**Kick-off: low-profile brushless steering servo for 1/10 scale racing cars**

Our dealers' racing customers want a faster, stronger steering servo that sits low in the chassis. We plan 3,000 a year. This is a premium product: buyers pay for performance and finish, but money that neither shows nor works is wasted.

**Performance at 7.4 V**
- 1.27 N m peak (6.5 kg on a 20 mm horn) for at least 0.25 s; 0.42 N m held.
- 1,090 degrees/s unloaded.
- Travel 90 degrees each way, with end stops that bear the peak torque.
- Play at the horn under 1 degree.

**Fit**
- The car's mount leaves 42 x 21 mm for the body, with room for the lead beyond the output end.
- Mounting posts on 48.5 x 10 mm, screws up to 4 mm. The output axis lies on the long centreline, 10.8 mm from the middle of that pattern.
- No more than 30 mm from underside to horn, and 35 mm over the output shaft.
- Horns have the usual 25-tooth, 5.9 mm spline and an M3 screw, and need 3 mm of full spline.
- No more than 60 g.

**Supply**
- 6.0 to 8.4 V from the receiver, through the standard three-pole plug. At 7.4 V the servo may draw 15.5 W sustained; peaks stay under 5 A.

**Environment and service**
- Track dust, splashes and -10 to 40 C. We claim no sealing grade.
- Dealers must be able to change worn gears with hand tools.

**Resources**
- We have CNC machining, gear cutting, grinding and an assembly room. Suppliers cover castings, plastics, rubber, metal powder parts, sheet work, heat treatment, coating and electronics.

## Design

## What a stalled horn does to the gears

A 64 N pull on a 20 mm horn is 1.27 N m. On an output wheel of 8.4 mm pitch radius that is 1.27 / 0.0084 = 151 N along the tooth, or 161 N with the 20 degree pressure angle. This stall case sizes teeth, pins and bearings. The held 0.42 N m sizes heat and wear.

## Getting under 30 mm

Height is the hard limit, so the motor stands upright and the output wheel lies beside it. Only the thin upper gears pass over the motor.

| Choice | Taken | Alternative | Why it loses |
|---|---|---|---|
| Output wheel | beside the motor, z 16 to 21 | above the motor's roof at z 21 | everything over it rises 5 mm: 31.9 to the horn, 36.1 over the shaft |
| Reduction | four spur stages | three stages of 6:1 | a 54-tooth wheel of module 0.4 is 22.1 mm across, over the 21 mm width; at module 0.3 a 9-tooth pinion keeps only 0.34 mm round its bore |
| Lower output bearing | sunk in the wheel | under the wheel | costs 2.5 mm, most of the slack |
| Gear pins | held at both ends | held in the case only | see "Pins that need the cover" |
| Case | milled aluminium | moulded nylon | three moulds for 3,000 a year, and it holds the motor's heat in |
| Angle sensor | potentiometer | magnet and chip | the chip has no wiper to wear, but would need shielding from the motor |

The closed body is 41 x 20 mm. Its nose ends at 26.9 and the shaft at 31.1.

## Turning 7.5 mN m into 1.27 N m

| Mesh | Teeth | Module | Centres |
|---|---|---|---|
| Motor to gear 1 | 9:21 | 0.3 | 4.5 |
| Gear 1 to gear 2 | 10:45 | 0.3 | 8.25 |
| Gear 2 to gear 3 | 10:44 | 0.3 | 8.1 |
| Gear 3 to output | 9:42 | 0.4 | 10.2 |

The total is 215.6:1. The bought 17 x 14 mm motor gives 7.5 mN m at 4.2 A: 7.5 x 215.6 x 0.79 = 1.28 N m. That leaves almost no reserve, and the 0.79 efficiency is an estimate. A winding 20 C warmer also passes 7% less current, which leaves 1.19 N m. Speed is 39,200 / 215.6 = 182 rpm, or 1,091 degrees/s, with the motor running free and before any gear drag. Both figures call for a stronger, faster motor within the 5 A.

Wheel 3 and the pinion that drives it have the hardest-worked flanks: 47 N on 1.5 mm of face gives about 1,650 MPa of contact pressure at stall, and about 950 MPa at the held torque. All gears behind the motor pinion are therefore case-hardened. The motor pinion sees about 700 MPa and stays tough, because its press fit strains the bore past yield.

Pinions are shifted out by 0.4 module against undercut, and wheels in by as much, so the centres stay standard. Each tooth is cut 0.015 mm thin. Cooling from 20 to -10 C closes the longest centres, relative to the steel gears, by only 10.2 x 0.000012 x 30 = 0.004 mm, so cold alone does not bind the meshes; runout, plating and the tolerance of the centres must still be summed.

## Pins that need the cover

Gear 3's 1.5 mm pin takes 161 N at 3.0 mm above the deck and 47 N at 6.85 mm. Standing free, it would see up to (161 x 3.0 + 47 x 6.85) / 0.33 = 2,400 MPa, too much even for hardened steel. With its top in the gear cover, the same loads on a beam held at both ends give about 940 MPa; play in the seat can add to that.

So the gear cover is structure. It also seats the upper bearing and carries the mounting ears. The assembly is laid out with this cover and its screws beside the servo, to show the train. In that state it may only run unloaded.

## One shaft for horn, bearings, sensor and stop

Two 6 x 10 x 2.5 bearings stand 7.3 mm apart, centre to centre. With the horn load at the shaft's tip and the tooth load in the worst direction, the upper takes about 150 N and the lower about 190 N.

The lower bearing runs on a hollow boss of the case. The potentiometer's bush sits inside that boss, and its slit key springs into a slot in the gear without play. Its 220 degrees cover the 190 between the stops.

A hardened pin under the wheel runs in a groove of the deck and meets its ends at 95 degrees. At stall it takes 1.27 / 0.0064 = 198 N, which bends it to about 800 MPa.

## Making 3,000 a year

| Pieces | Material | Process and what it asks |
|---|---|---|
| Middle case, both covers | aluminium 6061-T6 | milled from two sides, black anodised; in the case and in the gear cover, all shaft seats are cut in one set-up |
| Output gear | 16MnCr5 | metal injection moulding, then turned, hobbed, case-hardened, ground, nickel-plated; the spline's 0.74 mm pitch is finer than our smallest hob, module 0.3 |
| Three wheels, three pinions | 16MnCr5 | turned, hobbed, case-hardened, ground, nickel-plated; wheels pressed on, bores lapped afterwards |
| Motor pinion | 42CrMo4 | turned, hobbed, blackened |
| Short pins | 100Cr6 | turned, hardened, ground |
| Board | FR4 | four layers, varnished |
| Two insulators | PET film | die-cut; laser-cut where holes are fine |
| Grommet | NBR | moulded, with a pin for each wire |

Bought: motor, potentiometer, bearings, needle rollers for the long pin and stop pin, shim, screws, O-rings, lead and plug.

## Current, wires and water

The board lies between a ledge of the case and the bottom cover's lip. Motor and potentiometer are soldered straight into it, so only the lead needs wires. The controller cuts each pulse at 4.5 A and drops to 2.1 A after 0.3 s. With 0.03 A for the electronics that is up to 7.4 x 2.13 = 15.8 W, so the limit must come down to 2.06 A. A thermistor under the motor is to lower the limit from 70 C; it is not in the circuit yet.

Three wires leave through a grommet that the bottom cover squeezes onto them. O-rings close both seams, the shaft and the four screw heads. The seam rings are squeezed from 0.7 to 0.55 mm.

## Putting it together and changing gears

1. Press the gear pins into the case. Fit the motor and potentiometer from below, with the motor's screws from above.
2. Fit the grommet and lead, solder the board, and set the case on the bottom cover.
3. Set the potentiometer to mid travel and slide on the output gear. Add gears 3, 1 and 2.
4. Fit the upper bearing and seals, lower the gear cover, and drive four M2 screws from below.

Service reverses steps 4 and 3. Each wheel is replaced with its pinion, and the output gear with its lower bearing and stop pin already fitted. Changing the motor, or the pinion pressed on it, needs a soldering iron. Dealers therefore get the middle case as a spare, with its gear pins pressed in and motor, pinion, potentiometer, board and lead already soldered together in it, and move the other gears across with a screwdriver. One worn pinion then costs the owner a motor and a board as well, and the price of this spare still has to be worked out.

## Check against the brief

| Target | Verdict |
|---|---|
| 1.27 N m for 0.25 s | calculated 1.28 for 0.3 s, but 1.19 warm; needs the stronger motor, then a test |
| 0.42 N m held | a third of peak; heating to be tested |
| 1,090 degrees/s | missed: 1,091 is before gear drag; needs the faster motor, then a test |
| 90 degrees each way, stops bear peak | met; stops at 95, pin at 800 MPa against over 1,500 at yield, groove end at 198 / (1.5 x 1.35) = 98 against 276 |
| Play under 1 degree | estimated 0.55 to 0.75; to be tested |
| 42 x 21 body space | met, 41 x 20; the lead leaves at the output end |
| 30 and 35 mm high | met, 26.9 and 31.1 |
| Mount and output position | met: 48.5 x 10, holes 4.3, axis at 10.8 |
| 3 mm of full spline, M3 | met, about 3.6 mm |
| 60 g | met, rated 56 g: about 54 g by pieces and some 2 g for wires, board parts and grease; to be checked on the scales |
| 6.0 to 8.4 V, 15.5 W, under 5 A | 15.5 W missed by 0.3 until the limit is 2.06 A; peaks 4.53 A; to be tested with the controller's firmware |
| Dust, splash, -10 to 40 C | to be tested |
| Gears changed with hand tools | met for the output gear and the three compound gears; missed for the motor pinion by itself, which comes only with the spare middle case; open until the dealers are asked if that will do, or motor and potentiometer both plug into the board, which covers the motor and the potentiometer's screw |
| Premium cost | not costed; suppliers' prices and our hours, lapping included, must be added up |

Trade-offs I accept:
- After 0.3 s a stall has only about half the peak torque.
- Three bores per servo are lapped by hand.

Still open:
- The stops bear the stall torque but do not cushion a hit at full speed. Its load on pin and teeth must be worked out.
- Wheel 3's flanks and the small bearings need endurance tests.

design.py (build123d, millimetres) builds the pieces and their assembly, and ends with product, the parts list, where each made piece names the folder of its shop programs. Its other words: bodies: what moves as one, the first standing still; joins: how the copies of a body hold; joints: a tree, each at 0 in the pose drawn; stops: copies that meet at the end of a range; couples: gears, screws, belts and cables; cables: drawn only; order: each copy with the way it comes from, and how far; show: about six seconds of the product at work; beside: lies by the product; yearly: how many are made in a year; spec: the ratings, loads, sizes and flows of such a product; drives: what moves each axis; tools: tool points with their payload. Part 1 of 2:

FILE: design.py
"""Low-profile brushless steering servo with four spur stages. Its gear cover is off and lies beside it with the four case screws; it carries its load when closed."""
import math

from build123d import *


# Outside of the case
CASE_L, CASE_W, CORNER_R, EDGE = 41, 20, 1.5, 0.2
SEAM_Z, SHOULDER_Z, DECK_Z = 3.75, 14.3, 15.5
SEAM_CORD, SEAM_GAP = 0.7, 0.55  # each seam shows its O-ring, squeezed by a fifth
SPIGOT_L, SPIGOT_W, SPIGOT_R = 39.2, 18.6, 1.4  # carries the O-ring of each seam, and locates the gear cover
GROOVE_Z, GROOVE_PITCH, GROOVES = 6.1, 2, 3
GROOVE_W, GROOVE_DEPTH, GROOVE_BEVEL = 0.8, 0.5, 0.25
SCREW_X, SCREW_Y, SCREW_CLEAR = 18.1, 7.8, 2.2
CASE_THREAD, CASE_PITCH, CASE_SCREW_L, CASE_HEAD_D, CASE_HEAD_H = 2, 0.4, 18, 3.5, 1.3  # from below, through all three parts
SCREW_CORD, SCREW_SEAL_D, SCREW_SEAL_DEPTH = 0.5, 3.1, 0.4  # an O-ring under each head, squeezed by a fifth
NOTCH, NOTCH_H, NOTCH_R = 4.3, 1.5, 2.4
TOWER_D, TOWER_L, TOWER_W, TOWER_Z = 18.4, 15.6, 18, 21

# Inside of the case
BAY_X0, BAY_X1, BAY_Y, BAY_DIAGONAL, BAY_R = -19.5, 18.9, 9, 23.2, 2.6  # board bay
LEDGE, LEDGE_Z = 0.6, 5.2
POCKET_X0, CEILING_Z = 2, 13  # room of the sensor
HOLLOW_X0, HOLLOW_Z = -13.3, 12  # keeps the case off the board's tracks
FLOOR, LIP_Z, LIP_PLAY, LIP_WALL = 0.8, 4.3, 0.05, 0.85  # bottom cover
FILM, FILM_GAP = 0.1, 1.1
BOARD_T, BOARD_GAP = 0.8, 0.15
BOARD_Z = LEDGE_Z - BOARD_T

# Motor
MOTOR_X, MOTOR_D, MOTOR_BORE, ROOF_Z = -10.7, 17, 17.1, 20.1
MOTOR_L, MOTOR_SHAFT, MOTOR_SHAFT_L = 14, 1.2, 2.8  # ends 0.9 over the board and clear of its solder
MOTOR_FILM_D, MOTOR_FILM_BORE = 16.4, 2
PILOT_D, PILOT_PLAY = 4, 0.03
MOTOR_SCREW_R, MOTOR_SCREW_ANGLE, MOTOR_SCREW_SINK = 5.6, 55, 2.6
SMALL_THREAD, SMALL_PITCH, SMALL_CLEAR = 1.6, 0.35, 1.7
MOTOR_SCREW_HEAD, MOTOR_SCREW_L = 2.4, 2.5
PHASE_X, PHASE_PITCH, PHASE_PIN = 3.5, 4.6, 0.8  # from the motor's axis
HALL_X, HALL_PITCH, HALL_PIN = -6, 1.5, 0.45
CAN_WALL, END_BELL, STACK_L, END_TURN, COIL_D, COIL_BORE = 0.5, 2, 7, 1.2, 14, 8.8
MAGNET_D, AIR_GAP, ROTOR_HUB, PILOT_H = 7, 0.2, 2.4, 0.5
PIN_TAIL, PIN_PLAY = 1, 0.25  # under the board and in its holes

# Gear train: (module, teeth, profile shift)
PRESSURE_ANGLE, SHIFT = 20, 0.4
TOPPING = 0.1  # modules off the pinions' tips, for a land of 0.4 module
BACKLASH = 0.015  # off each tooth before hardening and plating; with the bores' play it gives under a degree at the output
MOTOR_PINION, WHEEL_1 = (0.3, 9, SHIFT), (0.3, 21, -SHIFT)  # module 0.25 is finer than the finest hob
PINION_1, WHEEL_2 = (0.3, 10, SHIFT), (0.3, 45, -SHIFT)
PINION_2, WHEEL_3 = (0.3, 10, SHIFT), (0.3, 44, -SHIFT)
PINION_3, OUTPUT_WHEEL = (0.4, 9, SHIFT), (0.4, 42, -SHIFT)
OUTPUT_X, GEAR_2_ANGLE = 10.8, 194
WHEEL_1_T, WHEEL_2_T, WHEEL_3_T = 1.4, 1.1, 1.5
WHEEL_3_Z, GEAR_TOP_Z = 21.6, 24.4
SMALL_STUB, LARGE_STUB, STUB_GRIP = 3, 3.5, 0.03  # shortened pinion teeth bite into the wheel's bore, which is ground through its case
MOTOR_PINION_T, MOTOR_PINION_GRIP, MOTOR_PINION_LEAD_IN = 1.6, 0.02, 0.3
PIN_D, PIN_GRIP, PINION_BORE = 1.5, 0.02, 1.52  # the bore is sized last, by lapping, with the wheel pressed on
SHORT_PIN_TOP_Z, LONG_PIN_L, LONG_PIN_Z = 25.2, 11.8, 12.8
PIN_FOOT_D, PIN_FOOT_L = 2, 0.85  # of the short pins, in reamed holes of the tower's roof
THRUST_D, THRUST_T, SHIM_BORE = 3, 0.4, 1.6  # the short pins' collar and the shim under gear 3
LEAD_IN = 0.15

# Output shaft
OUTPUT_Z, OUTPUT_T, COLLAR_D, COLLAR_FILLET, UPPER_BEARING_Z = 16, 5, 6.6, 0.5, 23.3
BEARING_BORE, BEARING_D, BEARING_T = 6, 10, 2.5  # MR106
# Only the lower bearing's outer ring is pressed; the other three rings slide home by hand, so no fitting force passes the balls.
BEARING_GRIP, BOSS_PLAY, JOURNAL_PLAY, BEARING_PLAY = 0.008, 0.015, 0.008, 0.01  # in the gear, on the boss, on the shaft, in the cover
BALL_D, BALLS, RING_WALL, CAGE_W, CAGE_T = 1.2, 10, 0.5, 0.5, 1.9
SPLINE_D, SPLINE_Z, SHAFT_TOP_Z, SPLINE_NOSE = 5.9, 26.7, 31.1, 0.45  # 25T servo horn spline
SPLINE_TEETH, SPLINE_DEPTH = 25, 0.3  # grooves of 90 degrees
HORN_THREAD, HORN_THREAD_L, HORN_DRILL, HORN_DRILL_L = 3, 5.5, 2.5, 7.5  # M3 horn screw, depth
RELIEF_D, RELIEF = 8.8, 0.4  # clears the lower bearing's inner ring
BOSS_SHOULDER_D, BOSS_Z = 7, 18.4
STOP_R, STOP_GROOVE_W, STOP_GROOVE_DEPTH = 6.4, 1.7, 1.7
STOP_PIN_L, STOP_PIN_IN, STOP_PIN_HOLE = 5.8, 3.8, 1.55
TRAVEL, OVERRUN = 90, 5  # the controller's range, and from there to the stops; the motor brakes from full speed within 4 degrees
SHAFT_CORD = 0.7

# Gear cover
SPIGOT_PLAY, COVER_THREAD_L, COVER_DRILL_L = 0.03, 4.8, 5.7
WALL, ROOM_Z, FLANGE_Z, HOOD_Z, HOOD_EDGE = 0.9, 21.3, 22.2, 26.4, 0.5
ROOM_X0, ROOM_FILLET, TIP_PLAY, END_PLAY = -19.45, 2.5, 0.1, 0.1
GEAR_1_ROOM, GEAR_3_ROOM, OUTPUT_ROOM, PINION_1_ROOM = 3.6, 7, 5.4, 2.8  # radii
THRUST_RELIEF, PINION_1_THRUST_D = 0.3, 2.3  # the thrust face over pinion 1 lies inside the roots of its teeth
PIN_SEAT, PIN_SEAT_PLAY, PIN_SEAT_LEAD_IN = 1.55, 0.3, 0.1
SEAL_BORE, SEAL_TOP_Z = 7.15, 26.6  # squeezes the shaft seal by a sixth
NOSE_D, NOSE_BORE, NOSE_Z = 11.2, 6.3, 26.9  # leaves 4.2 of the spline for the horn
EAR_L, EAR_Z, EAR_T = 54.5, 17, 2
EAR_HOLE, EAR_SLOT, EAR_PITCH_X, EAR_PITCH_Y = 4.3, 2.6, 48.5, 10  # standard servo mount
COVER_AT, COVER_TURN, SPARE_AT, SPARE_PITCH = (-53, 20), 60, (-65, 27), 5  # where it lies with its screws

# Potentiometer
POT_SIZE, POT_T, POT_BUSH, POT_BUSH_L, POT_EAR, POT_EAR_T = 9.6, 4, 4, 5, 6.6, 0.8
POT_SHAFT, POT_FLATS, POT_KEY_L, POT_PLAY = 3, 1.75, 2.9, 0.04  # its key enters the gear 0.5 before the bearing meets its boss
POT_SLIT, POT_SLIT_L = 0.6, 5  # the key's two prongs spring in their slot, without play
POT_CORNER, POT_EAR_W, WIPER_D, WIPER_T = 1.5, 3.6, 7, 1
POT_PIN, POT_PIN_Y, POT_PIN_PITCH = 0.6, 4, 2
SOCKET_L, SOCKET_W, SOCKET_DEPTH, SOCKET_LEAD_IN = 3.8, 1.7, 3.1, 0.3

# Lead
WIRE_D, WIRE_PITCH, WIRE_Z, WIRE_HOLE = 1.2, 1.6, 7, 0.9
WIRE_PAD_X, WIRE_PAD_PITCH = 14, 2
GROMMET_W, GROMMET_TOP_Z, GROMMET_RIM, GROMMET_FLANGE, BOOT_L = 5.6, 8.7, 0.6, 0.8, 3.5
BOOT_W, BOOT_H, BOOT_R = 6, 3, 1.2
SQUEEZE_W, SQUEEZE_H = 0.3, 0.6  # the notch and the bottom cover close the grommet on the wires
PLUG_L, PLUG_W, PLUG_T, PLUG_PITCH, PLUG_KEY, PLUG_SOCKET = 14, 7.9, 2.6, 2.54, 0.6, 0.9  # JR servo plug
PLUG_X, PLUG_Y, LEAD_BEND, LEAD_LOOP_Y = -1, 12, 6, 26  # the lead, 80 long with its plug, lies behind the case


def polar(centre, radius, angle):
    return centre[0] + radius * math.cos(math.radians(angle)), centre[1] + radius * math.sin(math.radians(angle))


def heading(a, b):
    return math.degrees(math.atan2(b[1] - a[1], b[0] - a[0]))


def centres(pinion, wheel):
    return pinion[0] * (pinion[1] + wheel[1]) / 2


def tip_d(gear):
    module, teeth, shift = gear
    return module * (teeth + 2 + 2 * shift - 2 * TOPPING * (shift > 0))


def third_corner(a, b, from_a, from_b):
    """The point that lies from_a from a and from_b from b, left of the line from a to b."""
    base = math.dist(a, b)
    return polar(a, from_a, heading(a, b) + math.degrees(math.acos((base**2 + from_a**2 - from_b**2) / (2 * base * from_a))))


MOTOR_AT, OUTPUT_AT = (MOTOR_X, 0), (OUTPUT_X, 0)
GEAR_3_AT = polar(OUTPUT_AT, centres(PINION_3, OUTPUT_WHEEL), 180)
GEAR_2_AT = polar(GEAR_3_AT, centres(PINION_2, WHEEL_3), GEAR_2_ANGLE)
GEAR_1_AT = third_corner(MOTOR_AT, GEAR_2_AT, centres(MOTOR_PINION, WHEEL_1), centres(PINION_1, WHEEL_2))
RIM_Z, SKIRT_Z = SEAM_Z - SEAM_GAP, SHOULDER_Z + SEAM_GAP
UPPER_GEARS_Z, PINION_3_Z = TOWER_Z + THRUST_T, DECK_Z + THRUST_T
PINION_1_L = PINION_2_L = GEAR_TOP_Z - UPPER_GEARS_Z
PINION_3_L = WHEEL_3_Z + WHEEL_3_T - PINION_3_Z
BALL_R = (BEARING_BORE + BEARING_D) / 4
LIMIT = TRAVEL + OVERRUN
STOP_ARC = LIMIT - math.degrees((STOP_GROOVE_W - PIN_D) / 2 / STOP_R)
CASE_SCREWS = [(sx * SCREW_X, sy * SCREW_Y) for sx, sy in ((-1, -1), (1, -1), (1, 1), (-1, 1))]
MOTOR_SCREWS = [polar((0, 0), MOTOR_SCREW_R, MOTOR_SCREW_ANGLE + turn) for turn in (0, 180)]
EAR_HOLES = [(sx * EAR_PITCH_X / 2, sy * EAR_PITCH_Y / 2) for sx in (-1, 1) for sy in (-1, 1)]
ROOM_R, ROOM_END_AT = CASE_W / 2 - WALL, ((CASE_L - CASE_W) / 2, 0)
GEAR_2_ROOM = tip_d(WHEEL_2) / 2 + TIP_PLAY
GEAR_ROOMS = [(OUTPUT_AT, OUTPUT_ROOM), (GEAR_3_AT, GEAR_3_ROOM), (GEAR_1_AT, GEAR_1_ROOM), (GEAR_2_AT, GEAR_2_ROOM)]
LOW_THRUST_Z, HIGH_THRUST_Z = WHEEL_3_Z + WHEEL_3_T + END_PLAY, GEAR_TOP_Z + END_PLAY
BEARING_SEAT_Z = UPPER_BEARING_Z + BEARING_T + END_PLAY / 2
PIN_SEATS = [(at, HIGH_THRUST_Z, SHORT_PIN_TOP_Z + PIN_SEAT_PLAY) for at in (GEAR_1_AT, GEAR_2_AT)] + [(GEAR_3_AT, LOW_THRUST_Z, LONG_PIN_Z + LONG_PIN_L + PIN_SEAT_PLAY)]
POT_SCREW_AT = (OUTPUT_X - POT_EAR, 0)
PHASE_PINS = [(PHASE_X, k * PHASE_PITCH) for k in (1, 0, -1)]
HALL_PINS = [(HALL_X, k * HALL_PITCH) for k in (2, 1, 0, -1, -2)]
POT_PINS = [(k * POT_PIN_PITCH, POT_PIN_Y) for k in (-1, 0, 1)]
WIRE_PADS = [(WIRE_PAD_X, k * WIRE_PAD_PITCH) for k in (-1, 0, 1)]
UP = (Align.CENTER, Align.CENTER, Align.MIN)
DOWN = (Align.CENTER, Align.CENTER, Align.MAX)


def shifted(points, by):
    return [(x + by[0], y + by[1]) for x, y in points]


def bay_corners(inset=0):
    """Corners of the board bay: a rectangle cut off diagonally round the four screw posts."""
    x0, x1, y, diagonal = BAY_X0 + inset, BAY_X1 - inset, BAY_Y - inset, BAY_DIAGONAL - inset * math.sqrt(2)
    half = [(x1, diagonal - x1), (diagonal - y, y), (y - diagonal, y), (x0, diagonal + x0)]
    return half + [(u, -v) for u, v in reversed(half)]


def pocket_corners(x0):
    """Corners of the sensor's room, which leaves a ledge for the board along the sides."""
    y, diagonal = BAY_Y - LEDGE, BAY_DIAGONAL
    half = [(BAY_X1, diagonal - BAY_X1), (diagonal - y, y), (x0, y)]
    return half + [(u, -v) for u, v in reversed(half)]


def rounded_outline(corners, radius):
    with BuildSketch() as outline:
        Polygon(*corners, align=None)
        fillet(outline.vertices(), radius)
    return outline.sketch


def bay_outline(inset=0):
    return rounded_outline(bay_corners(inset), BAY_R - inset)


def hull_arcs(circles, more):
    """The arcs (centre, radius, from, to) of a band drawn counter-clockwise round circles, each grown by more."""
    normals = [heading(a, b) - math.degrees(math.acos((ra - rb) / math.dist(a, b))) for (a, ra), (b, rb) in zip(circles, circles[1:] + circles)]
    return [(at, r + more, start, start + (end - start) % 360) for (at, r), start, end in zip(circles, normals[-1:] + normals, normals)]


def hood_outline(more):
    arcs = hull_arcs(GEAR_ROOMS, more)
    with BuildSketch() as outline:
        with BuildLine():
            for (at, r, start, end), (next_at, next_r, _, _) in zip(arcs, arcs[1:] + arcs):
                CenterArc(at, r, start, end - start)
                Line(polar(at, r, end), polar(next_at, next_r, end))
        make_face()
    return outline.sketch


def gear_outline(gear):
    """Involute teeth, the first of them on +x."""
    module, teeth, shift = gear
    alpha = math.radians(PRESSURE_ANGLE)
    pitch, tip = module * teeth / 2, tip_d(gear) / 2
    base, root = pitch * math.cos(alpha), pitch + (shift - 1.25) * module
    thickness = module * (math.pi / 2 + 2 * shift * math.tan(alpha)) - BACKLASH

    def flank(radius, side, angle=0):
        roll = math.acos(min(base / radius, 1))
        half = thickness / (2 * pitch) + math.tan(alpha) - alpha - math.tan(roll) + roll
        return polar((0, 0), radius, angle + side * math.degrees(half))

    foot = max(base, root)
    with BuildLine(mode=Mode.PRIVATE) as tooth:
        for side in (-1, 1):
            ThreePointArc(flank(foot, side), flank((foot + tip) / 2, side), flank(tip, side))
            if root < base:
                Line(flank(root, side), flank(base, side))
        RadiusArc(flank(tip, -1), flank(tip, 1), -tip)
        RadiusArc(flank(root, 1), flank(root, -1, 360 / teeth), -root)
    return Face(Wire([edge.rotate(Axis.Z, k * 360 / teeth) for k in range(teeth) for edge in tooth.edges()]))


def turned(profile):
    """A solid of revolution about z through points (radius, z)."""
    with BuildPart() as blank:
        with BuildSketch(Plane.XZ):
            Polygon(*profile, align=None)
        revolve(axis=Axis.Z)
    return blank.part


def rim(part, z):
    """The outer edges of the largest level face at that height."""
    return part.faces().filter_by(Plane.XY).filter_by_position(Axis.Z, z - 0.001, z + 0.001).sort_by(SortBy.AREA)[-1].outer_wire().edges()


def make_middle_case():
    with BuildPart() as case:
        # walls with their cooling grooves
        with BuildSketch(Plane.XY.offset(SEAM_Z)):
            RectangleRounded(CASE_L, CASE_W, CORNER_R)
        extrude(amount=SHOULDER_Z - SEAM_Z)
        chamfer(rim(case, SHOULDER_Z), EDGE)
        for k in range(GROOVES):
            z = GROOVE_Z + k * GROOVE_PITCH
            with BuildSketch(Plane.XY.offset(z)):
                Rectangle(CASE_L + 2, CASE_W + 2)
                RectangleRounded(CASE_L - 2 * GROOVE_DEPTH, CASE_W - 2 * GROOVE_DEPTH, CORNER_R - GROOVE_DEPTH, mode=Mode.SUBTRACT)
            extrude(amount=GROOVE_W, mode=Mode.SUBTRACT)
            chamfer(rim(case, z), GROOVE_BEVEL)
        # deck and motor tower
        with BuildSketch(Plane.XY.offset(SHOULDER_Z)):
            RectangleRounded(SPIGOT_L, SPIGOT_W, SPIGOT_R)
        extrude(amount=DECK_Z - SHOULDER_Z)
        with BuildSketch(Plane.XY.offset(DECK_Z)):
            with Locations(MOTOR_AT):
                Circle(TOWER_D / 2)
                Rectangle(TOWER_L, TOWER_W, mode=Mode.INTERSECT)
        extrude(amount=TOWER_Z - DECK_Z)
        # boss of the lower bearing
        with Locations((*OUTPUT_AT, DECK_Z)):
            Cylinder(BOSS_SHOULDER_D / 2, OUTPUT_Z - DECK_Z, align=UP)
            Cylinder((BEARING_BORE - BOSS_PLAY) / 2, BOSS_Z - DECK_Z, align=UP)
        chamfer(rim(case, BOSS_Z), 2 * LEAD_IN)
        # board bay, sensor room, motor bore and the lead's notch
        with BuildSketch(Plane.XY.offset(SEAM_Z)):
            add(bay_outline())
        extrude(amount=LEDGE_Z - SEAM_Z, mode=Mode.SUBTRACT)
        chamfer(case.faces().sort_by(Axis.Z)[0].inner_wires()[0].edges(), LEAD_IN)
        for x0, z in ((POCKET_X0, CEILING_Z), (HOLLOW_X0, HOLLOW_Z)):
            with BuildSketch(Plane.XY.offset(LEDGE_Z)):
                add(rounded_outline(pocket_corners(x0), BAY_R))
            extrude(amount=z - LEDGE_Z, mode=Mode.SUBTRACT)
        with Locations((*MOTOR_AT, ROOF_Z)):
            Cylinder(MOTOR_BORE / 2, ROOF_Z - SEAM_Z, align=DOWN, mode=Mode.SUBTRACT)
        with Locations((CASE_L / 2, 0, GROMMET_TOP_Z)):
            Box(2 * (CASE_L / 2 - BAY_X1) + 1, GROMMET_W, GROMMET_TOP_Z, align=DOWN, mode=Mode.SUBTRACT)
        # groove of the stop pin
        with BuildSketch(Plane.XY.offset(DECK_Z)):
            with BuildLine(mode=Mode.PRIVATE) as track:
                CenterArc(OUTPUT_AT, STOP_R, -STOP_ARC, 2 * STOP_ARC)
            SlotArc(track.wire(), STOP_GROOVE_W)
        extrude(amount=-STOP_GROOVE_DEPTH, mode=Mode.SUBTRACT)
        # holes
        with Locations((*MOTOR_AT, TOWER_Z)):
            Hole(PILOT_D / 2, TOWER_Z - ROOF_Z)
            with Locations(*MOTOR_SCREWS):
                CounterSinkHole(SMALL_CLEAR / 2, MOTOR_SCREW_SINK / 2, TOWER_Z - ROOF_Z, 90)
        with Locations((*GEAR_1_AT, TOWER_Z), (*GEAR_2_AT, TOWER_Z)):
            CounterSinkHole(PIN_FOOT_D / 2, PIN_FOOT_D / 2 + PIN_SEAT_LEAD_IN, TOWER_Z - ROOF_Z, 90)
        with Locations((*GEAR_3_AT, DECK_Z)):
            CounterSinkHole((PIN_D - PIN_GRIP) / 2, PIN_D / 2 + LEAD_IN, DECK_Z - LONG_PIN_Z, 90)
        with Locations(Location((*OUTPUT_AT, CEILING_Z), (180, 0, 0))):
            CounterSinkHole(POT_BUSH / 2, POT_BUSH / 2 + 2 * LEAD_IN, BOSS_Z - CEILING_Z, 90)
        with Locations((*POT_SCREW_AT, DECK_Z)):
            Hole(SMALL_THREAD / 2, DECK_Z - CEILING_Z)
        with Locations(*((*at, DECK_Z) for at in CASE_SCREWS)):
            Hole(SCREW_CLEAR / 2)
    return case.part


def make_gear_cover():
    """It seats the upper bearing and the upper ends of the gear pins, closes both seals, takes the case screws and carries the mounting ears."""
    with BuildPart() as cover:
        # body, ears, hood and nose
        with BuildSketch(Plane.XY.offset(SKIRT_Z)):
            RectangleRounded(CASE_L, CASE_W, CORNER_R)
        extrude(amount=FLANGE_Z - SKIRT_Z)
        with BuildSketch(Plane.XY.offset(EAR_Z)):
            RectangleRounded(EAR_L, CASE_W, CORNER_R)
            for x, y in EAR_HOLES:
                with Locations((x, y)):
                    Circle(EAR_HOLE / 2, mode=Mode.SUBTRACT)
                with Locations((math.copysign(EAR_L / 2, x), y)):
                    Rectangle(EAR_L - EAR_PITCH_X, EAR_SLOT, mode=Mode.SUBTRACT)
        extrude(amount=EAR_T)
        with BuildSketch(Plane.XY.offset(FLANGE_Z)):
            add(hood_outline(WALL))
        extrude(amount=HOOD_Z - FLANGE_Z)
        chamfer(rim(cover, HOOD_Z), HOOD_EDGE)
        with Locations((*OUTPUT_AT, HOOD_Z)):
            Cone(NOSE_D / 2, NOSE_D / 2 - NOSE_Z + HOOD_Z, NOSE_Z - HOOD_Z, align=UP)
        # recess for the spigot
        with BuildSketch(Plane.XY.offset(SKIRT_Z)):
            RectangleRounded(SPIGOT_L + 2 * SPIGOT_PLAY, SPIGOT_W + 2 * SPIGOT_PLAY, SPIGOT_R + SPIGOT_PLAY)
        extrude(amount=DECK_Z - SKIRT_Z, mode=Mode.SUBTRACT)
        chamfer(cover.faces().sort_by(Axis.Z)[0].inner_wires()[0].edges(), LEAD_IN)
        # room of the tower and the output gear
        with BuildSketch(Plane.XY.offset(DECK_Z)) as room:
            with Locations(MOTOR_AT):
                Circle(TOWER_D / 2 + TIP_PLAY)
                Rectangle(2 * (MOTOR_X - ROOM_X0), 2 * ROOM_R, mode=Mode.INTERSECT)
                Rectangle(ROOM_END_AT[0] - MOTOR_X, 2 * ROOM_R, align=(Align.MIN, Align.CENTER))
            with Locations(ROOM_END_AT):
                Circle(ROOM_R)
            fillet(room.vertices().filter_by_position(Axis.X, -CASE_L, MOTOR_X - 1), ROOM_FILLET)
        extrude(amount=ROOM_Z - DECK_Z, mode=Mode.SUBTRACT)
        # rooms of the upper gears, with a thrust face over each
        with BuildSketch(Plane.XY.offset(ROOM_Z)):
            add(hood_outline(0))
        extrude(amount=LOW_THRUST_Z - ROOM_Z, mode=Mode.SUBTRACT)
        for at, radius, z in ((GEAR_3_AT, GEAR_3_ROOM, LOW_THRUST_Z + THRUST_RELIEF), (GEAR_2_AT, GEAR_2_ROOM, HOOD_Z - WALL)):
            with BuildSketch(Plane((*at, LOW_THRUST_Z))):
                Circle(radius)
                Circle(THRUST_D / 2, mode=Mode.SUBTRACT)
            extrude(amount=z - LOW_THRUST_Z, mode=Mode.SUBTRACT)
        for at, radius in ((GEAR_1_AT, PINION_1_ROOM), (GEAR_2_AT, THRUST_D)):
            with Locations((*at, LOW_THRUST_Z)):
                Cylinder(radius, HIGH_THRUST_Z - LOW_THRUST_Z, align=UP, mode=Mode.SUBTRACT)
        with BuildSketch(Plane((*GEAR_1_AT, HIGH_THRUST_Z))):
            Circle(PINION_1_ROOM)
            Circle(PINION_1_THRUST_D / 2, mode=Mode.SUBTRACT)
        extrude(amount=THRUST_RELIEF, mode=Mode.SUBTRACT)
        # seats of the pins, the bearing and the shaft seal
        for at, mouth_z, end_z in PIN_SEATS:
            with Locations(place(at, mouth_z, over=True)):
                CounterSinkHole(PIN_SEAT / 2, PIN_SEAT / 2 + PIN_SEAT_LEAD_IN, end_z - mouth_z, 90)
        seat, seal, mouth = (BEARING_D + BEARING_PLAY) / 2, SEAL_BORE / 2, 2 * LEAD_IN
        with Locations(OUTPUT_AT):
            add(turned([(0, LOW_THRUST_Z), (seat + mouth, LOW_THRUST_Z), (seat, LOW_THRUST_Z + mouth), (seat, BEARING_SEAT_Z), (seal + EDGE, BEARING_SEAT_Z),
                        (seal, BEARING_SEAT_Z + EDGE), (seal, SEAL_TOP_Z), (0, SEAL_TOP_Z)]), mode=Mode.SUBTRACT)
        with Locations((*OUTPUT_AT, NOSE_Z)):
            Hole(NOSE_BORE / 2)
        with Locations(*(place(at, DECK_Z, over=True) for at in CASE_SCREWS)):
            CounterBoreHole((CASE_THREAD - CASE_PITCH) / 2, CASE_THREAD / 2, COVER_THREAD_L, COVER_DRILL_L)
    return cover.part


def make_bottom_cover():
    with BuildPart() as cover:
        with BuildSketch():
            RectangleRounded(CASE_L, CASE_W, CORNER_R)
        extrude(amount=RIM_Z)
        # spigot that carries the seam seal and bears on the case
        with BuildSketch(Plane.XY.offset(RIM_Z)):
            RectangleRounded(SPIGOT_L, SPIGOT_W, SPIGOT_R)
        extrude(amount=SEAM_GAP)
        # lip that enters the case and keeps the board under its ledge
        with BuildSketch(Plane.XY.offset(SEAM_Z)):
            add(bay_outline(LIP_PLAY))
        extrude(amount=LIP_Z - SEAM_Z)
        chamfer(rim(cover, LIP_Z), LEAD_IN)
        with BuildSketch(Plane.XY.offset(FLOOR)):
            add(bay_outline(LIP_WALL))
        extrude(amount=LIP_Z - FLOOR, mode=Mode.SUBTRACT)
        # notches for the screw heads
        with BuildSketch():
            with GridLocations(CASE_L, CASE_W, 2, 2):
                RectangleRounded(2 * NOTCH, 2 * NOTCH, NOTCH_R)
        extrude(amount=NOTCH_H, mode=Mode.SUBTRACT)
        with Locations(*(place(at, NOTCH_H, over=True) for at in CASE_SCREWS)):
            CounterBoreHole(SCREW_CLEAR / 2, SCREW_SEAL_D / 2, SCREW_SEAL_DEPTH)
    return cover.part


def bore_profile(d, length, lead_in):
    """A bore with a lead-in at both ends, from its top down."""
    return [(d / 2 + lead_in, length), (d / 2, length - lead_in), (d / 2, lead_in), (d / 2 + lead_in, 0)]


def toothed(gear, profile):
    """A turned blank with teeth cut along all of its length."""
    with BuildPart() as piece:
        with BuildSketch():
            add(gear_outline(gear))
        extrude(amount=max(z for _, z in profile))
        add(turned(profile), mode=Mode.INTERSECT)
    return piece.part


def wheel(gear, thickness, bore, lead_in=LEAD_IN / 2):
    past_tips = tip_d(gear) / 2 + 1
    return toothed(gear, [(past_tips, 0), (past_tips, thickness), *bore_profile(bore, thickness, lead_in)])


def pinion(gear, length, stub_d, stub_l):
    """The stub that takes the wheel is at the top."""
    past_tips, stub = tip_d(gear) / 2 + 1, (stub_d + STUB_GRIP) / 2
    outside = [(past_tips, 0), (past_tips, length - stub_l), (stub, length - stub_l), (stub, length - LEAD_IN / 2), (stub - LEAD_IN / 2, length)]
    return toothed(gear, outside + bore_profile(PINION_BORE, length, LEAD_IN))


def make_wheel_1():
    return wheel(WHEEL_1, WHEEL_1_T, SMALL_STUB)


def make_wheel_2():
    return wheel(WHEEL_2, WHEEL_2_T, SMALL_STUB)


def make_wheel_3():
    return wheel(WHEEL_3, WHEEL_3_T, LARGE_STUB)


def make_pinion_1():
    return pinion(PINION_1, PINION_1_L, SMALL_STUB, WHEEL_1_T)


def make_pinion_2():
    return pinion(PINION_2, PINION_2_L, SMALL_STUB, WHEEL_2_T)


def make_pinion_3():
    return pinion(PINION_3, PINION_3_L, LARGE_STUB, WHEEL_3_T)


def make_motor_pinion():
    return wheel(MOTOR_PINION, MOTOR_PINION_T, MOTOR_SHAFT - MOTOR_PINION_GRIP, MOTOR_PINION_LEAD_IN)


def spline(length):
    """V grooves that run out at the foot, clear of the shaft seal."""
    tip, root = SPLINE_D / 2, SPLINE_D / 2 - SPLINE_DEPTH
    with BuildPart(mode=Mode.PRIVATE) as groove:
        with BuildSketch(Plane.XY.offset(SPLINE_DEPTH)):
            Polygon((root, 0), (tip + EDGE, 0), (tip + EDGE, SPLINE_DEPTH + EDGE), align=None)
        revolve(axis=Axis((0, 0, SPLINE_DEPTH), (-1, 0, 0)), revolution_arc=180)
        with BuildSketch(Plane.XY.offset(SPLINE_DEPTH)):
            Polygon((root, 0), (tip + EDGE, -SPLINE_DEPTH - EDGE), (tip + EDGE, SPLINE_DEPTH + EDGE), align=None)
        extrude(amount=length)
    with BuildPart() as piece:
        Cylinder(tip, length, align=UP)
        chamfer(rim(piece, length), SPLINE_NOSE)
        with PolarLocations(0, SPLINE_TEETH, 180 / SPLINE_TEETH):
            add(groove.part, mode=Mode.SUBTRACT)
    return piece.part


def make_output_gear():
    """Gear, shaft and spline in one; z = 0 is the gear's underside."""
    seat_z, spline_z, top = UPPER_BEARING_Z - OUTPUT_Z, SPLINE_Z - OUTPUT_Z, SHAFT_TOP_Z - OUTPUT_Z
    with BuildPart() as gear:
        with BuildSketch():
            add(gear_outline(OUTPUT_WHEEL))
        extrude(amount=OUTPUT_T)
        Cylinder(COLLAR_D / 2, seat_z, align=UP)
        fillet(gear.faces().filter_by(Plane.XY).sort_by(Axis.Z)[1].inner_wires()[0].edges(), COLLAR_FILLET)
        Cylinder((BEARING_BORE - JOURNAL_PLAY) / 2, spline_z, align=UP)
        chamfer(rim(gear, spline_z), LEAD_IN / 4)
        with Locations((0, 0, spline_z)):
            add(spline(top - spline_z))
        with Locations((0, 0, top)):
            CounterSinkHole(HORN_THREAD / 2, HORN_THREAD / 2 + LEAD_IN, HORN_THREAD_L, 90)
            Hole(HORN_DRILL / 2, HORN_DRILL_L)
        # seat of the lower bearing, slot for the sensor's shaft and hole for the stop pin
        with Locations(Rot(180, 0, 0)):
            Hole((BEARING_D - BEARING_GRIP) / 2, BEARING_T)
            Cone(BEARING_D / 2 + 2 * LEAD_IN, BEARING_D / 2 - LEAD_IN, 3 * LEAD_IN, align=UP, rotation=(180, 0, 0), mode=Mode.SUBTRACT)
            Hole(RELIEF_D / 2, BEARING_T + RELIEF)
            with Locations((STOP_R, 0)):
                CounterSinkHole(STOP_PIN_HOLE / 2, STOP_PIN_HOLE / 2 + LEAD_IN, STOP_PIN_IN, 90)
        with BuildSketch(Plane.XY.offset(BEARING_T + RELIEF)):
            SlotOverall(SOCKET_L, SOCKET_W)
        extrude(amount=SOCKET_DEPTH, mode=Mode.SUBTRACT)
        relief_floor = gear.faces().filter_by(Plane.XY).sort_by_distance((SOCKET_L, 0, BEARING_T + RELIEF))[0]
        chamfer(relief_floor.inner_wires()[0].edges(), SOCKET_LEAD_IN)
    return gear.part


BOARD_HOLES = {
    "phases": (shifted(PHASE_PINS, MOTOR_AT), PHASE_PIN + PIN_PLAY),
    "halls": (shifted(HALL_PINS, MOTOR_AT), HALL_PIN + PIN_PLAY),
    "sensor": (shifted(POT_PINS, OUTPUT_AT), POT_PIN + PIN_PLAY),
    "lead": (WIRE_PADS, WIRE_HOLE),
}


def make_board():
    with BuildPart() as board:
        with BuildSketch():
            add(bay_outline(BOARD_GAP))
            for places, d in BOARD_HOLES.values():
                with Locations(*places):
                    Circle(d / 2, mode=Mode.SUBTRACT)
        extrude(amount=BOARD_T)
    return board.part


def make_insulator():
    with BuildPart() as film:
        with BuildSketch():
            add(bay_outline(FILM_GAP))
        extrude(amount=FILM)
    return film.part


MOTOR_FILM_HOLES = [((0, 0), MOTOR_FILM_BORE), *((at, PHASE_PIN + PIN_PLAY) for at in PHASE_PINS), *((at, HALL_PIN + PIN_PLAY) for at in HALL_PINS)]


def make_motor_insulator():
    """It keeps the board's solder off the motor's can."""
    with BuildPart() as film:
        with BuildSketch():
            Circle(MOTOR_FILM_D / 2)
            for at, d in MOTOR_FILM_HOLES:
                with Locations(at):
                    Circle(d / 2, mode=Mode.SUBTRACT)
        extrude(amount=FILM)
    return film.part


def wire_way(length):
    """A close hole for each of the three wires, along +x from x = 0."""
    with BuildPart() as way:
        with BuildSketch(Plane.YZ):
            with GridLocations(WIRE_PITCH, 0, 3, 1):
                Circle(WIRE_D / 2)
        extrude(amount=length)
    return way.part


def grommet_body():
    """In its free size; the wires run along x at z = 0, and x = 0 is the case's outer face."""
    wall, above, below = CASE_L / 2 - BAY_X1, GROMMET_TOP_Z - WIRE_Z, WIRE_Z - SEAM_Z
    foot = SPIGOT_L / 2 - BAY_X1
    with BuildPart() as grommet:
        with Locations((-wall / 2, 0, above)):
            Box(wall, GROMMET_W + SQUEEZE_W, above + below, align=DOWN)
        # foot on the bottom cover's spigot; the seam seal passes outside it
        with Locations((-wall + foot / 2, 0, -below)):
            Box(foot, GROMMET_W + SQUEEZE_W, SQUEEZE_H, align=DOWN)
        with Locations((-wall - GROMMET_FLANGE / 2, 0, above + GROMMET_RIM)):
            Box(GROMMET_FLANGE, GROMMET_W + 2 * GROMMET_RIM, GROMMET_TOP_Z + GROMMET_RIM - LEDGE_Z - BOARD_GAP, align=DOWN)
        with BuildSketch(Plane.YZ):
            RectangleRounded(GROMMET_W + 2 * GROMMET_RIM, 2 * (above + GROMMET_RIM), BOOT_R)
        with BuildSketch(Plane.YZ.offset(BOOT_L)):
            RectangleRounded(BOOT_W, BOOT_H, BOOT_R)
        loft()
    return grommet.part


def make_grommet():
    with BuildPart() as grommet:
        add(grommet_body())
        with Locations((-2 * BOOT_L, 0, 0)):
            add(wire_way(4 * BOOT_L), mode=Mode.SUBTRACT)
    return grommet.part


def make_motor_stator():
    """Can, end bells, wound stack and pins; z = 0 is the mounting face."""
    room, middle = MOTOR_L - 2 * END_BELL, (0, 0, -MOTOR_L / 2)
    with BuildPart() as stator:
        Cylinder(MOTOR_D / 2, MOTOR_L, align=DOWN)
        Cylinder((PILOT_D - PILOT_PLAY) / 2, PILOT_H, align=UP)
        chamfer(rim(stator, 0) + rim(stator, -MOTOR_L) + rim(stator, PILOT_H), EDGE)
        # inside
        with Locations(middle):
            Cylinder(MOTOR_D / 2 - CAN_WALL, room, mode=Mode.SUBTRACT)
        with BuildSketch(Plane(middle)):
            Circle(MOTOR_D / 2 - CAN_WALL)
            Circle(MAGNET_D / 2 + AIR_GAP, mode=Mode.SUBTRACT)
        extrude(amount=STACK_L / 2, both=True)
        with BuildSketch(Plane(middle)):
            Circle(COIL_D / 2)
            Circle(COIL_BORE / 2, mode=Mode.SUBTRACT)
        extrude(amount=STACK_L / 2 + END_TURN, both=True)
        Hole((MOTOR_SHAFT + PILOT_PLAY) / 2)
        with Locations(*MOTOR_SCREWS):
            Hole(SMALL_THREAD / 2, END_BELL)
        with BuildSketch(Plane.XY.offset(-MOTOR_L)):
            with Locations(*PHASE_PINS):
                Circle(PHASE_PIN / 2)
            with Locations(*HALL_PINS):
                Circle(HALL_PIN / 2)
        extrude(amount=BOARD_Z - PIN_TAIL - ROOF_Z + MOTOR_L)
    return stator.part


def make_motor_rotor():
    """Shaft, hub and magnet; the shaft's rear end is flush with the can, to be supported while the pinion is pressed on."""
    with BuildPart() as rotor:
        with Locations((0, 0, MOTOR_SHAFT_L)):
            Cylinder(MOTOR_SHAFT / 2, MOTOR_SHAFT_L + MOTOR_L, align=DOWN)
        chamfer(rim(rotor, MOTOR_SHAFT_L), LEAD_IN / 2)
        with Locations((0, 0, -MOTOR_L / 2)):
            Cylinder(ROTOR_HUB / 2, MOTOR_L - 2 * END_BELL - 2 * PILOT_PLAY)
            Cylinder(MAGNET_D / 2, STACK_L + END_TURN)
    return rotor.part


def make_sensor_body():
    """z = 0 is the face that bears on the case."""
    with BuildPart() as body:
        with BuildSketch():
            RectangleRounded(POT_SIZE, POT_SIZE, POT_CORNER)
        extrude(amount=-POT_T)
        with BuildSketch():
            SlotCenterPoint((-POT_EAR / 2, 0), (-POT_EAR, 0), POT_EAR_W)
            with Locations((-POT_EAR, 0)):
                Circle(SMALL_CLEAR / 2, mode=Mode.SUBTRACT)
        extrude(amount=-POT_EAR_T)
        Cylinder((POT_BUSH - POT_PLAY) / 2, POT_BUSH_L, align=UP)
        chamfer(rim(body, POT_BUSH_L), EDGE)
        with BuildSketch(Plane.XY.offset(-POT_T)):
            with Locations(*POT_PINS):
                Circle(POT_PIN / 2)
        extrude(amount=POT_T + BOARD_Z - PIN_TAIL - CEILING_Z)
        with Locations((0, 0, -POT_T / 2)):
            Cylinder((POT_SHAFT + POT_PLAY) / 2, POT_T + POT_BUSH_L, align=UP, mode=Mode.SUBTRACT)
            Cylinder(WIPER_D / 2 + POT_PLAY, WIPER_T + 2 * POT_PLAY, mode=Mode.SUBTRACT)
    return body.part


def make_sensor_shaft():
    key_z = OUTPUT_Z + BEARING_T + RELIEF - CEILING_Z
    with BuildPart() as shaft:
        with Locations((0, 0, -POT_T / 2)):
            Cylinder(WIPER_D / 2, WIPER_T)
            Cylinder(POT_SHAFT / 2, POT_T / 2 + key_z - EDGE, align=UP)
        with BuildSketch():
            Circle(POT_SHAFT / 2)
            Rectangle(POT_SHAFT, POT_FLATS, mode=Mode.INTERSECT)
        extrude(amount=key_z + POT_KEY_L)
        chamfer(rim(shaft, key_z + POT_KEY_L), 2 * LEAD_IN)
        with Locations((0, 0, key_z + POT_KEY_L)):
            Box(2 * POT_SHAFT, POT_SLIT, POT_SLIT_L, align=DOWN, mode=Mode.SUBTRACT)
    return shaft.part


def make_bearing_inner():
    """Inner ring with its balls and cage."""
    with BuildPart() as ring:
        with BuildSketch():
            Circle(BEARING_BORE / 2 + RING_WALL)
            Circle(BEARING_BORE / 2, mode=Mode.SUBTRACT)
        extrude(amount=BEARING_T)
        with BuildSketch(Plane.XY.offset(BEARING_T / 2)):
            Circle(BALL_R + CAGE_W / 2)
            Circle(BALL_R - CAGE_W / 2, mode=Mode.SUBTRACT)
        extrude(amount=CAGE_T / 2, both=True)
        with Locations((0, 0, BEARING_T / 2)):
            with PolarLocations(BALL_R, BALLS, 18):
                Sphere(BALL_D / 2, rotation=(0, 0, 90))
    return ring.part


def make_bearing_outer():
    with BuildPart() as ring:
        with BuildSketch(Plane.XZ):
            with Locations((BEARING_D / 2 - RING_WALL / 2, BEARING_T / 2)):
                RectangleRounded(RING_WALL, BEARING_T, 0.12)
            with Locations((BALL_R, BEARING_T / 2)):
                Circle(BALL_D / 2 + 0.02, mode=Mode.SUBTRACT)
        revolve(axis=Axis.Z)
    return ring.part


def make_pin(length):
    with BuildPart() as pin:
        Cylinder(PIN_D / 2, length, align=UP)
        chamfer(pin.edges().filter_by(GeomType.CIRCLE), LEAD_IN)
    return pin.part


def make_short_pin():
    """Its collar stops the press, sets it square and bears the gear; z = 0 is the collar's underside."""
    with BuildPart() as pin:
        Cylinder(PIN_D / 2, SHORT_PIN_TOP_Z - TOWER_Z, align=UP)
        chamfer(rim(pin, SHORT_PIN_TOP_Z - TOWER_Z), LEAD_IN)
        # collar and foot
        Cylinder(THRUST_D / 2, THRUST_T, align=UP)
        Cylinder((PIN_FOOT_D + PIN_GRIP) / 2, PIN_FOOT_L, align=DOWN)
        chamfer(rim(pin, -PIN_FOOT_L), LEAD_IN / 2)
    return pin.part


def make_shim():
    with BuildPart() as shim:
        Cylinder(THRUST_D / 2, THRUST_T, align=UP)
        Hole(SHIM_BORE / 2)
    return shim.part


def screw(d, length, head):
    """A cross-recessed screw; head: its outline from the shank to the crown."""
    crown = head[-1][1]
    with BuildPart() as piece:
        add(turned([(0, -length), (0.38 * d, -length), (d / 2, 0.12 * d - length), *head, (0, crown)]))
        for plane in (Plane.XZ, Plane.YZ):
            with BuildSketch(plane):
                Polygon((-0.45 * d, crown), (-0.15 * d, crown - 0.4 * d), (0.15 * d, crown - 0.4 * d), (0.45 * d, crown), align=None)
            extrude(amount=0.1 * d, both=True, mode=Mode.SUBTRACT)
    return piece.part


def make_case_screw():
    head = CASE_HEAD_D / 2
    return screw(CASE_THREAD, CASE_SCREW_L, [(CASE_THREAD / 2, 0), (head, 0), (head, 0.6 * CASE_HEAD_H), (0.8 * head, CASE_HEAD_H)])


def make_motor_screw():
    return screw(SMALL_THREAD, MOTOR_SCREW_L, [(SMALL_THREAD / 2, (SMALL_THREAD - MOTOR_SCREW_HEAD) / 2), (MOTOR_SCREW_HEAD / 2, 0)])


def make_sensor_screw():
    return screw(SMALL_THREAD, 3, [(0.8, 0), (1.6, 0), (1.6, 0.6), (1, 1.3)])


def make_o_ring(shaft_d, cord):
    """As it lies stretched on its shaft."""
    with BuildPart() as seal:
        Torus((shaft_d + cord) / 2, cord / 2)
    return seal.part


def make_seam_seal():
    """As it lies stretched round the spigot."""
    with BuildPart() as seal:
        with BuildSketch(mode=Mode.PRIVATE) as track:
            RectangleRounded(SPIGOT_L + SEAM_CORD, SPIGOT_W + SEAM_CORD, SPIGOT_R + SEAM_CORD / 2)
        path = track.wire()
        with BuildSketch(Plane(path @ 0, z_dir=path % 0)):
            Circle(SEAM_CORD / 2)
        sweep(path=path)
    return seal.part


def make_plug():
    """The wires enter at x = 0; two bevelled edges key it in the receiver."""
    with BuildPart() as plug:
        Box(PLUG_L, PLUG_T, PLUG_W, align=(Align.MAX, Align.CENTER, Align.CENTER))
        chamfer(plug.edges().filter_by(Axis.X).group_by(Axis.Y)[-1], PLUG_KEY)
        with BuildSketch(Plane.YZ.offset(-PLUG_L)):
            with GridLocations(0, PLUG_PITCH, 1, 3):
                Rectangle(PLUG_SOCKET, PLUG_SOCKET)
        extrude(amount=PLUG_L / 2, mode=Mode.SUBTRACT)
    return plug.part


def place(at, z, turn=0, over=False):
    return Location((*at, z)) * Rot(0, 0, turn) * Rot(180 * over, 0, 0)


def facing(at, other, gear):
    """The turn that shows the other gear a tooth gap."""
    return heading(at, other) + 180 / gear[1]


def wire(k, finish):
    """One core of the flat lead: from its hole in the board through the grommet; then it twists upright and loops to the plug."""
    boot, across, z = CASE_L / 2 + BOOT_L, k * WIRE_PITCH, PLUG_W / 2
    side, twist = boot + LEAD_BEND, across / math.sqrt(2)
    way = [([WIRE_PAD_X, k * WIRE_PAD_PITCH, LEDGE_Z], [1, 0, 1.2]),
           ([BAY_X1 - GROMMET_FLANGE, across, WIRE_Z], [1, 0, 0]),
           ([boot, across, WIRE_Z], [1, 0, 0]),
           ([side - twist, LEAD_BEND, (WIRE_Z + z) / 2 + twist], [0, 1, -0.2]),
           ([side, LEAD_LOOP_Y - 1.5 * LEAD_BEND, z + across], [0, 1, 0]),
           ([side - 1.5 * LEAD_BEND, LEAD_LOOP_Y, z + across], [-1, 0, 0]),
           ([(side - 1.5 * LEAD_BEND + PLUG_X) / 2, (LEAD_LOOP_Y + PLUG_Y) / 2, z + across], [-1, -1.5, 0]),
           ([PLUG_X, PLUG_Y, z + k * PLUG_PITCH], [-1, 0, 0])]
    return {"d": WIRE_D, "finish": finish, "through": [["frame", point, direction] for point, direction in way]}

if __name__ == "__main__":
    inner, outer, short_pin, motor_screw = make_bearing_inner(), make_bearing_outer(), make_short_pin(), make_motor_screw()
    case_screw, screw_seal, seam_seal = make_case_screw(), make_o_ring(CASE_THREAD, SCREW_CORD), make_seam_seal()
    spares = [polar(SPARE_AT, (k - 1.5) * SPARE_PITCH, COVER_TURN) for k in range(4)]
    assembly = Compound(children=[
        Location() * make_middle_case(),  # Middle case-1
        Location() * make_bottom_cover(),  # Bottom cover-1
        Location((0, 0, FLOOR)) * make_insulator(),  # Insulator-1
        Location((0, 0, BOARD_Z)) * make_board(),  # Board-1
        Location((CASE_L / 2, 0, WIRE_Z)) * make_grommet(),  # Grommet-1
        Location((PLUG_X, PLUG_Y, PLUG_W / 2)) * make_plug(),  # Plug-1
        place(MOTOR_AT, ROOF_Z) * make_motor_stator(),  # Motor stator-1
        place(MOTOR_AT, ROOF_Z) * make_motor_rotor(),  # Motor rotor-1
        place(MOTOR_AT, ROOF_Z - MOTOR_L - FILM) * make_motor_insulator(),  # Motor insulator-1
        *[place(at, TOWER_Z - (MOTOR_SCREW_SINK - MOTOR_SCREW_HEAD) / 2) * motor_screw for at in shifted(MOTOR_SCREWS, MOTOR_AT)],  # Motor screw
        place(OUTPUT_AT, CEILING_Z) * make_sensor_body(),  # Sensor body-1
        place(OUTPUT_AT, CEILING_Z) * make_sensor_shaft(),  # Sensor shaft-1
        place(POT_SCREW_AT, CEILING_Z - POT_EAR_T, over=True) * make_sensor_screw(),  # Sensor screw-1
        *[place(at, TOWER_Z) * short_pin for at in (GEAR_1_AT, GEAR_2_AT)],  # Short pin
        place(GEAR_3_AT, LONG_PIN_Z) * make_pin(LONG_PIN_L),  # Long pin-1
        place(GEAR_3_AT, DECK_Z) * make_shim(),  # Shim-1
        place(MOTOR_AT, ROOF_Z + MOTOR_SHAFT_L - MOTOR_PINION_T, heading(MOTOR_AT, GEAR_1_AT)) * make_motor_pinion(),  # Motor pinion-1
        place(GEAR_1_AT, UPPER_GEARS_Z, facing(GEAR_1_AT, MOTOR_AT, WHEEL_1)) * make_wheel_1(),  # First wheel-1
        place(GEAR_1_AT, GEAR_TOP_Z, heading(GEAR_1_AT, GEAR_2_AT), over=True) * make_pinion_1(),  # First pinion-1
        place(GEAR_2_AT, GEAR_TOP_Z - WHEEL_2_T, facing(GEAR_2_AT, GEAR_1_AT, WHEEL_2)) * make_wheel_2(),  # Second wheel-1
        place(GEAR_2_AT, UPPER_GEARS_Z, heading(GEAR_2_AT, GEAR_3_AT)) * make_pinion_2(),  # Second pinion-1
        place(GEAR_3_AT, WHEEL_3_Z, facing(GEAR_3_AT, GEAR_2_AT, WHEEL_3)) * make_wheel_3(),  # Third wheel-1
        place(GEAR_3_AT, PINION_3_Z, facing(GEAR_3_AT, OUTPUT_AT, PINION_3)) * make_pinion_3(),  # Third pinion-1
        place(OUTPUT_AT, OUTPUT_Z) * make_output_gear(),  # Output gear-1
        place(polar(OUTPUT_AT, STOP_R, 0), OUTPUT_Z + STOP_PIN_IN - STOP_PIN_L) * make_pin(STOP_PIN_L),  # Stop pin-1
        *[place(OUTPUT_AT, z) * inner for z in (OUTPUT_Z, UPPER_BEARING_Z)],  # Bearing inner ring
        *[place(OUTPUT_AT, z) * outer for z in (OUTPUT_Z, UPPER_BEARING_Z)],  # Bearing outer ring
        place(OUTPUT_AT, UPPER_BEARING_Z + BEARING_T + SHAFT_CORD / 2) * make_o_ring(BEARING_BORE - JOURNAL_PLAY, SHAFT_CORD),  # Shaft seal-1
        *[Location((0, 0, z)) * seam_seal for z in (SHOULDER_Z + SEAM_CORD / 2, SEAM_Z - SEAM_GAP / 2)],  # Seam seal
        place(COVER_AT, -SKIRT_Z, COVER_TURN) * make_gear_cover(),  # Gear cover-1
        *[place(at, CASE_HEAD_H, over=True) * case_screw for at in spares],  # Case screw
        *[place(at, CASE_HEAD_H + SCREW_CORD / 2) * screw_seal for at in spares],  # Screw seal
    ])

ALUMINIUM, GEAR_STEEL, TOUGH_STEEL = "aluminium 6061-T6", "case-hardening steel 16MnCr5", "alloy steel 42CrMo4"
PIN_STEEL = "bearing steel 100Cr6"
MOTOR = "brushless inner-rotor motor 17 x 14 with Hall sensors, 7.4 V 1.5 A rated, 39200 rpm, at stall 8 mN m and 4.5 A"
SENSOR = "servo potentiometer 5k, 220 degrees, with flatted and slit shaft"
BEARING = "ball bearing MR106 open, greased, 6 x 10 x 2.5"
SCREW_SETS = [(f"Case screw-{k}", f"Screw seal-{k}") for k in (1, 2, 3, 4)]
ABOVE, BELOW = [0, 0, 1], [0, 0, -1]


def thread(d, pitch, at, z0, z1, male=False):
    return {"male": male, "d": d, "pitch": pitch, "from": [*at, z0], "to": [*at, z1]}


def hinge(name, at, z, **more):
    return {"name": name, "type": "hinge", "on": "frame", "moves": name, "at": [*at, z], "axis": ABOVE, **more}


def mesh(follows, drive, pinion_gear, wheel_gear, between):
    return {"follows": follows, "drive": drive, "ratio": -wheel_gear[1] / pinion_gear[1], "between": between}


def put(copies, side, travel):
    return {"put": copies, "from": side, "travel": travel}


def compound_gear(stage, wheel_side):
    """The wheel is pressed on its pinion, the bore is lapped to size, and both are put in."""
    return [{"group": stage, "steps": [{"put": [f"{stage} pinion-1"]}, put([f"{stage} wheel-1"], wheel_side, 5)]}, put([f"@{stage}"], ABOVE, 18)]


product = {
    "name": "Low-profile brushless steering servo, gear cover off",
    "yearly": 3000,
    "pieces": {
        "Middle case": {"folder": "middle_case", "material": ALUMINIUM, "finish": "black anodised"},
        "Bottom cover": {"folder": "bottom_cover", "material": ALUMINIUM, "finish": "black anodised"},
        "Gear cover": {"folder": "gear_cover", "material": ALUMINIUM, "finish": "black anodised"},
        "Output gear": {"folder": "output_gear", "material": GEAR_STEEL, "finish": "nickel"},
        "Motor pinion": {"folder": "motor_pinion", "material": TOUGH_STEEL, "finish": "blackened steel"},
        "First pinion": {"folder": "first_pinion", "material": GEAR_STEEL, "finish": "nickel"},
        "Second pinion": {"folder": "second_pinion", "material": GEAR_STEEL, "finish": "nickel"},
        "Third pinion": {"folder": "third_pinion", "material": GEAR_STEEL, "finish": "nickel"},
        "First wheel": {"folder": "first_wheel", "material": GEAR_STEEL, "finish": "nickel"},
        "Second wheel": {"folder": "second_wheel", "material": GEAR_STEEL, "finish": "nickel"},
        "Third wheel": {"folder": "third_wheel", "material": GEAR_STEEL, "finish": "nickel"},
        "Short pin": {"folder": "short_pin", "material": PIN_STEEL, "finish": "polished steel"},
        "Board": {"folder": "board", "material": "FR4", "finish": "green"},
        "Insulator": {"folder": "insulator", "material": "PET", "finish": "white plastic"},
        "Motor insulator": {"folder": "motor_insulator", "material": "PET", "finish": "white plastic"},
        "Grommet": {"folder": "grommet", "material": "rubber NBR", "finish": "black rubber"},
        "Motor stator": {"bought": MOTOR, "material": "steel", "finish": "nickel", "grams": 12.5,
                         "threads": [thread(SMALL_THREAD, SMALL_PITCH, at, 0, -END_BELL) for at in MOTOR_SCREWS]},
        "Motor rotor": {"bought": MOTOR, "material": "steel", "finish": "steel", "grams": 2.5},
        "Sensor body": {"bought": SENSOR, "material": "PBT-GF30", "finish": "dark grey plastic", "grams": 0.8},
        "Sensor shaft": {"bought": SENSOR, "material": "brass", "finish": "brass", "grams": 0.5},
        "Bearing inner ring": {"bought": BEARING, "material": "bearing steel 100Cr6", "finish": "polished steel", "grams": 0.3},
        "Bearing outer ring": {"bought": BEARING, "material": "bearing steel 100Cr6", "finish": "polished steel", "grams": 0.25},
        "Long pin": {"bought": "hardened ground needle roller DIN 5402 1.5 x 11.8", "material": PIN_STEEL, "finish": "polished steel"},  # length h13: never longer
        "Stop pin": {"bought": "hardened ground needle roller DIN 5402 1.5 x 5.8", "material": PIN_STEEL, "finish": "polished steel"},
        "Shim": {"bought": "shim washer 1.6 x 3 x 0.4", "material": "stainless spring steel 301", "finish": "stainless steel"},
        "Case screw": {"bought": "pan head cross screw JIS B 1111 M2x18, with locking patch", "material": "steel", "finish": "blackened steel",
                       "threads": [thread(CASE_THREAD, CASE_PITCH, (0, 0), 0, -CASE_SCREW_L, True)]},
        "Motor screw": {"bought": "countersunk cross screw JCIS 10-70 M1.6x2.5, with locking patch", "material": "steel", "finish": "blackened steel",
                        "threads": [thread(SMALL_THREAD, SMALL_PITCH, (0, 0), -0.4, -MOTOR_SCREW_L, True)]},
        "Sensor screw": {"bought": "ISO7045 M1.6x3"},  # set with threadlocker
        "Shaft seal": {"bought": "O-ring 5.8 x 0.7 NBR", "material": "rubber NBR", "finish": "black rubber"},
        "Seam seal": {"bought": "O-ring 34 x 0.7 NBR", "material": "rubber NBR", "finish": "black rubber"},
        "Screw seal": {"bought": "O-ring 1.9 x 0.5 NBR", "material": "rubber NBR", "finish": "black rubber"},
        "Plug": {"bought": "JR servo lead plug, 3 poles at 2.54, DC power supply 8.4 V, 3 A and 5 A briefly, and signal", "material": "PA6", "finish": "black plastic", "grams": 0.5},
    },
    "bodies": {
        "frame": ["Middle case-1"],
        # the upper bearing's outer ring goes round with the shaft only while the gear cover is off
        "output": ["Output gear-1", "Stop pin-1", "Sensor shaft-1", "Bearing outer ring-1", "Bearing inner ring-2", "Bearing outer ring-2", "Shaft seal-1"],
        "gear 3": ["Third pinion-1", "Third wheel-1"],
        "gear 2": ["Second pinion-1", "Second wheel-1"],
        "gear 1": ["First pinion-1", "First wheel-1"],
        "rotor": ["Motor rotor-1", "Motor pinion-1"],
    },
    "joins": [
        ["Motor pinion-1", "Motor rotor-1", "press"],
        *[[f"{stage} wheel-1", f"{stage} pinion-1", "press"] for stage in ("First", "Second", "Third")],
        *[[copy, "Middle case-1", "press"] for copy in ("Short pin-1", "Short pin-2", "Long pin-1")],
        ["Bearing outer ring-1", "Output gear-1", "press"],
        ["Stop pin-1", "Output gear-1", "glue"],  # retaining compound: a press would split the thin, hard walls of its hole
        ["Middle case-1", "Bottom cover-1", "rests"],  # on the lip, while the case screws are out
        # all O-rings are stretched on
        ["Seam seal-1", "Middle case-1", "press"], ["Seam seal-2", "Bottom cover-1", "press"], ["Shaft seal-1", "Output gear-1", "press"],
        *[[seal, case_screw, "press"] for case_screw, seal in SCREW_SETS],
        ["Board-1", "Motor stator-1", "solder"],
        ["Board-1", "Sensor body-1", "solder"],
        ["Insulator-1", "Bottom cover-1", "glue"],
        ["Motor insulator-1", "Motor stator-1", "glue"],
    ],
    "joints": [
        hinge("output", OUTPUT_AT, OUTPUT_Z, range=[-TRAVEL, TRAVEL]),
        hinge("gear 3", GEAR_3_AT, PINION_3_Z),
        hinge("gear 2", GEAR_2_AT, UPPER_GEARS_Z, lifts_off=True),  # only the gear cover holds it down, and it holds gears 1 and 3
        hinge("gear 1", GEAR_1_AT, UPPER_GEARS_Z),
        hinge("rotor", MOTOR_AT, ROOF_Z),
    ],
    "stops": [{"joint": "output", "at": end, "between": ["Stop pin-1", "Middle case-1"]} for end in (-LIMIT, LIMIT)],
    "couples": [
        mesh("gear 3", "output", PINION_3, OUTPUT_WHEEL, ["Third pinion-1", "Output gear-1"]),
        mesh("gear 2", "gear 3", PINION_2, WHEEL_3, ["Second pinion-1", "Third wheel-1"]),
        mesh("gear 1", "gear 2", PINION_1, WHEEL_2, ["First pinion-1", "Second wheel-1"]),
        mesh("rotor", "gear 1", MOTOR_PINION, WHEEL_1, ["Motor pinion-1", "First wheel-1"]),
    ],
    # at 7.4 V the bridge and shunt leave 4.2 A: 7.5 mN m x 215.6 x 0.79 (greased) at stall, a third of that for good; 39200 rpm / 215.6 is 60 degrees in 0.055 s
    # the torques hold with the gear cover on; open, the pins stand free and it may only run unloaded
    "drives": [{"joint": "output", "by": ["Motor stator-1", "Motor rotor-1"], "rated": 0.42, "peak": 1.27, "speed": 1090}],
    # the stall load at the end of the user's 20 mm horn, stated at the spline
    "tools": [{"on": "Output gear-1", "at": [*OUTPUT_AT, SHAFT_TOP_Z], "payload_kg": 6.5}],
    # VBAT: 6.0 to 8.4 V from the receiver, by the red and black cores to J1. VMOT: from there through the shunt R15 to the bridge Q1 to Q6.
    # U3 reads the shunt for U1, whose comparator opens the bridge in each pulse that passes 4.5 A: at starts, reversals and stalls, on any supply.
    # +5V: 30 mA from the regulator U2, for the controller U1, the amplifier U3, the Hall sensors and the potentiometer. R18 and R19 give U1 the supply's voltage.
    # Motor: its three phase pins stand in M1, its five Hall pins in J2. Potentiometer: its three legs stand in RV1; an open wiper reads 0 V and stops the motor.
    # Command: the white core to J1 and Q10, which takes pulses of 2.5 to 8.4 V, 1520 us at 333 Hz. There is no brake or stop button; without pulses U1 opens the bridge.
    "cables": [wire(-1, "black plastic"), wire(0, "red plastic"), wire(1, "white plastic")],
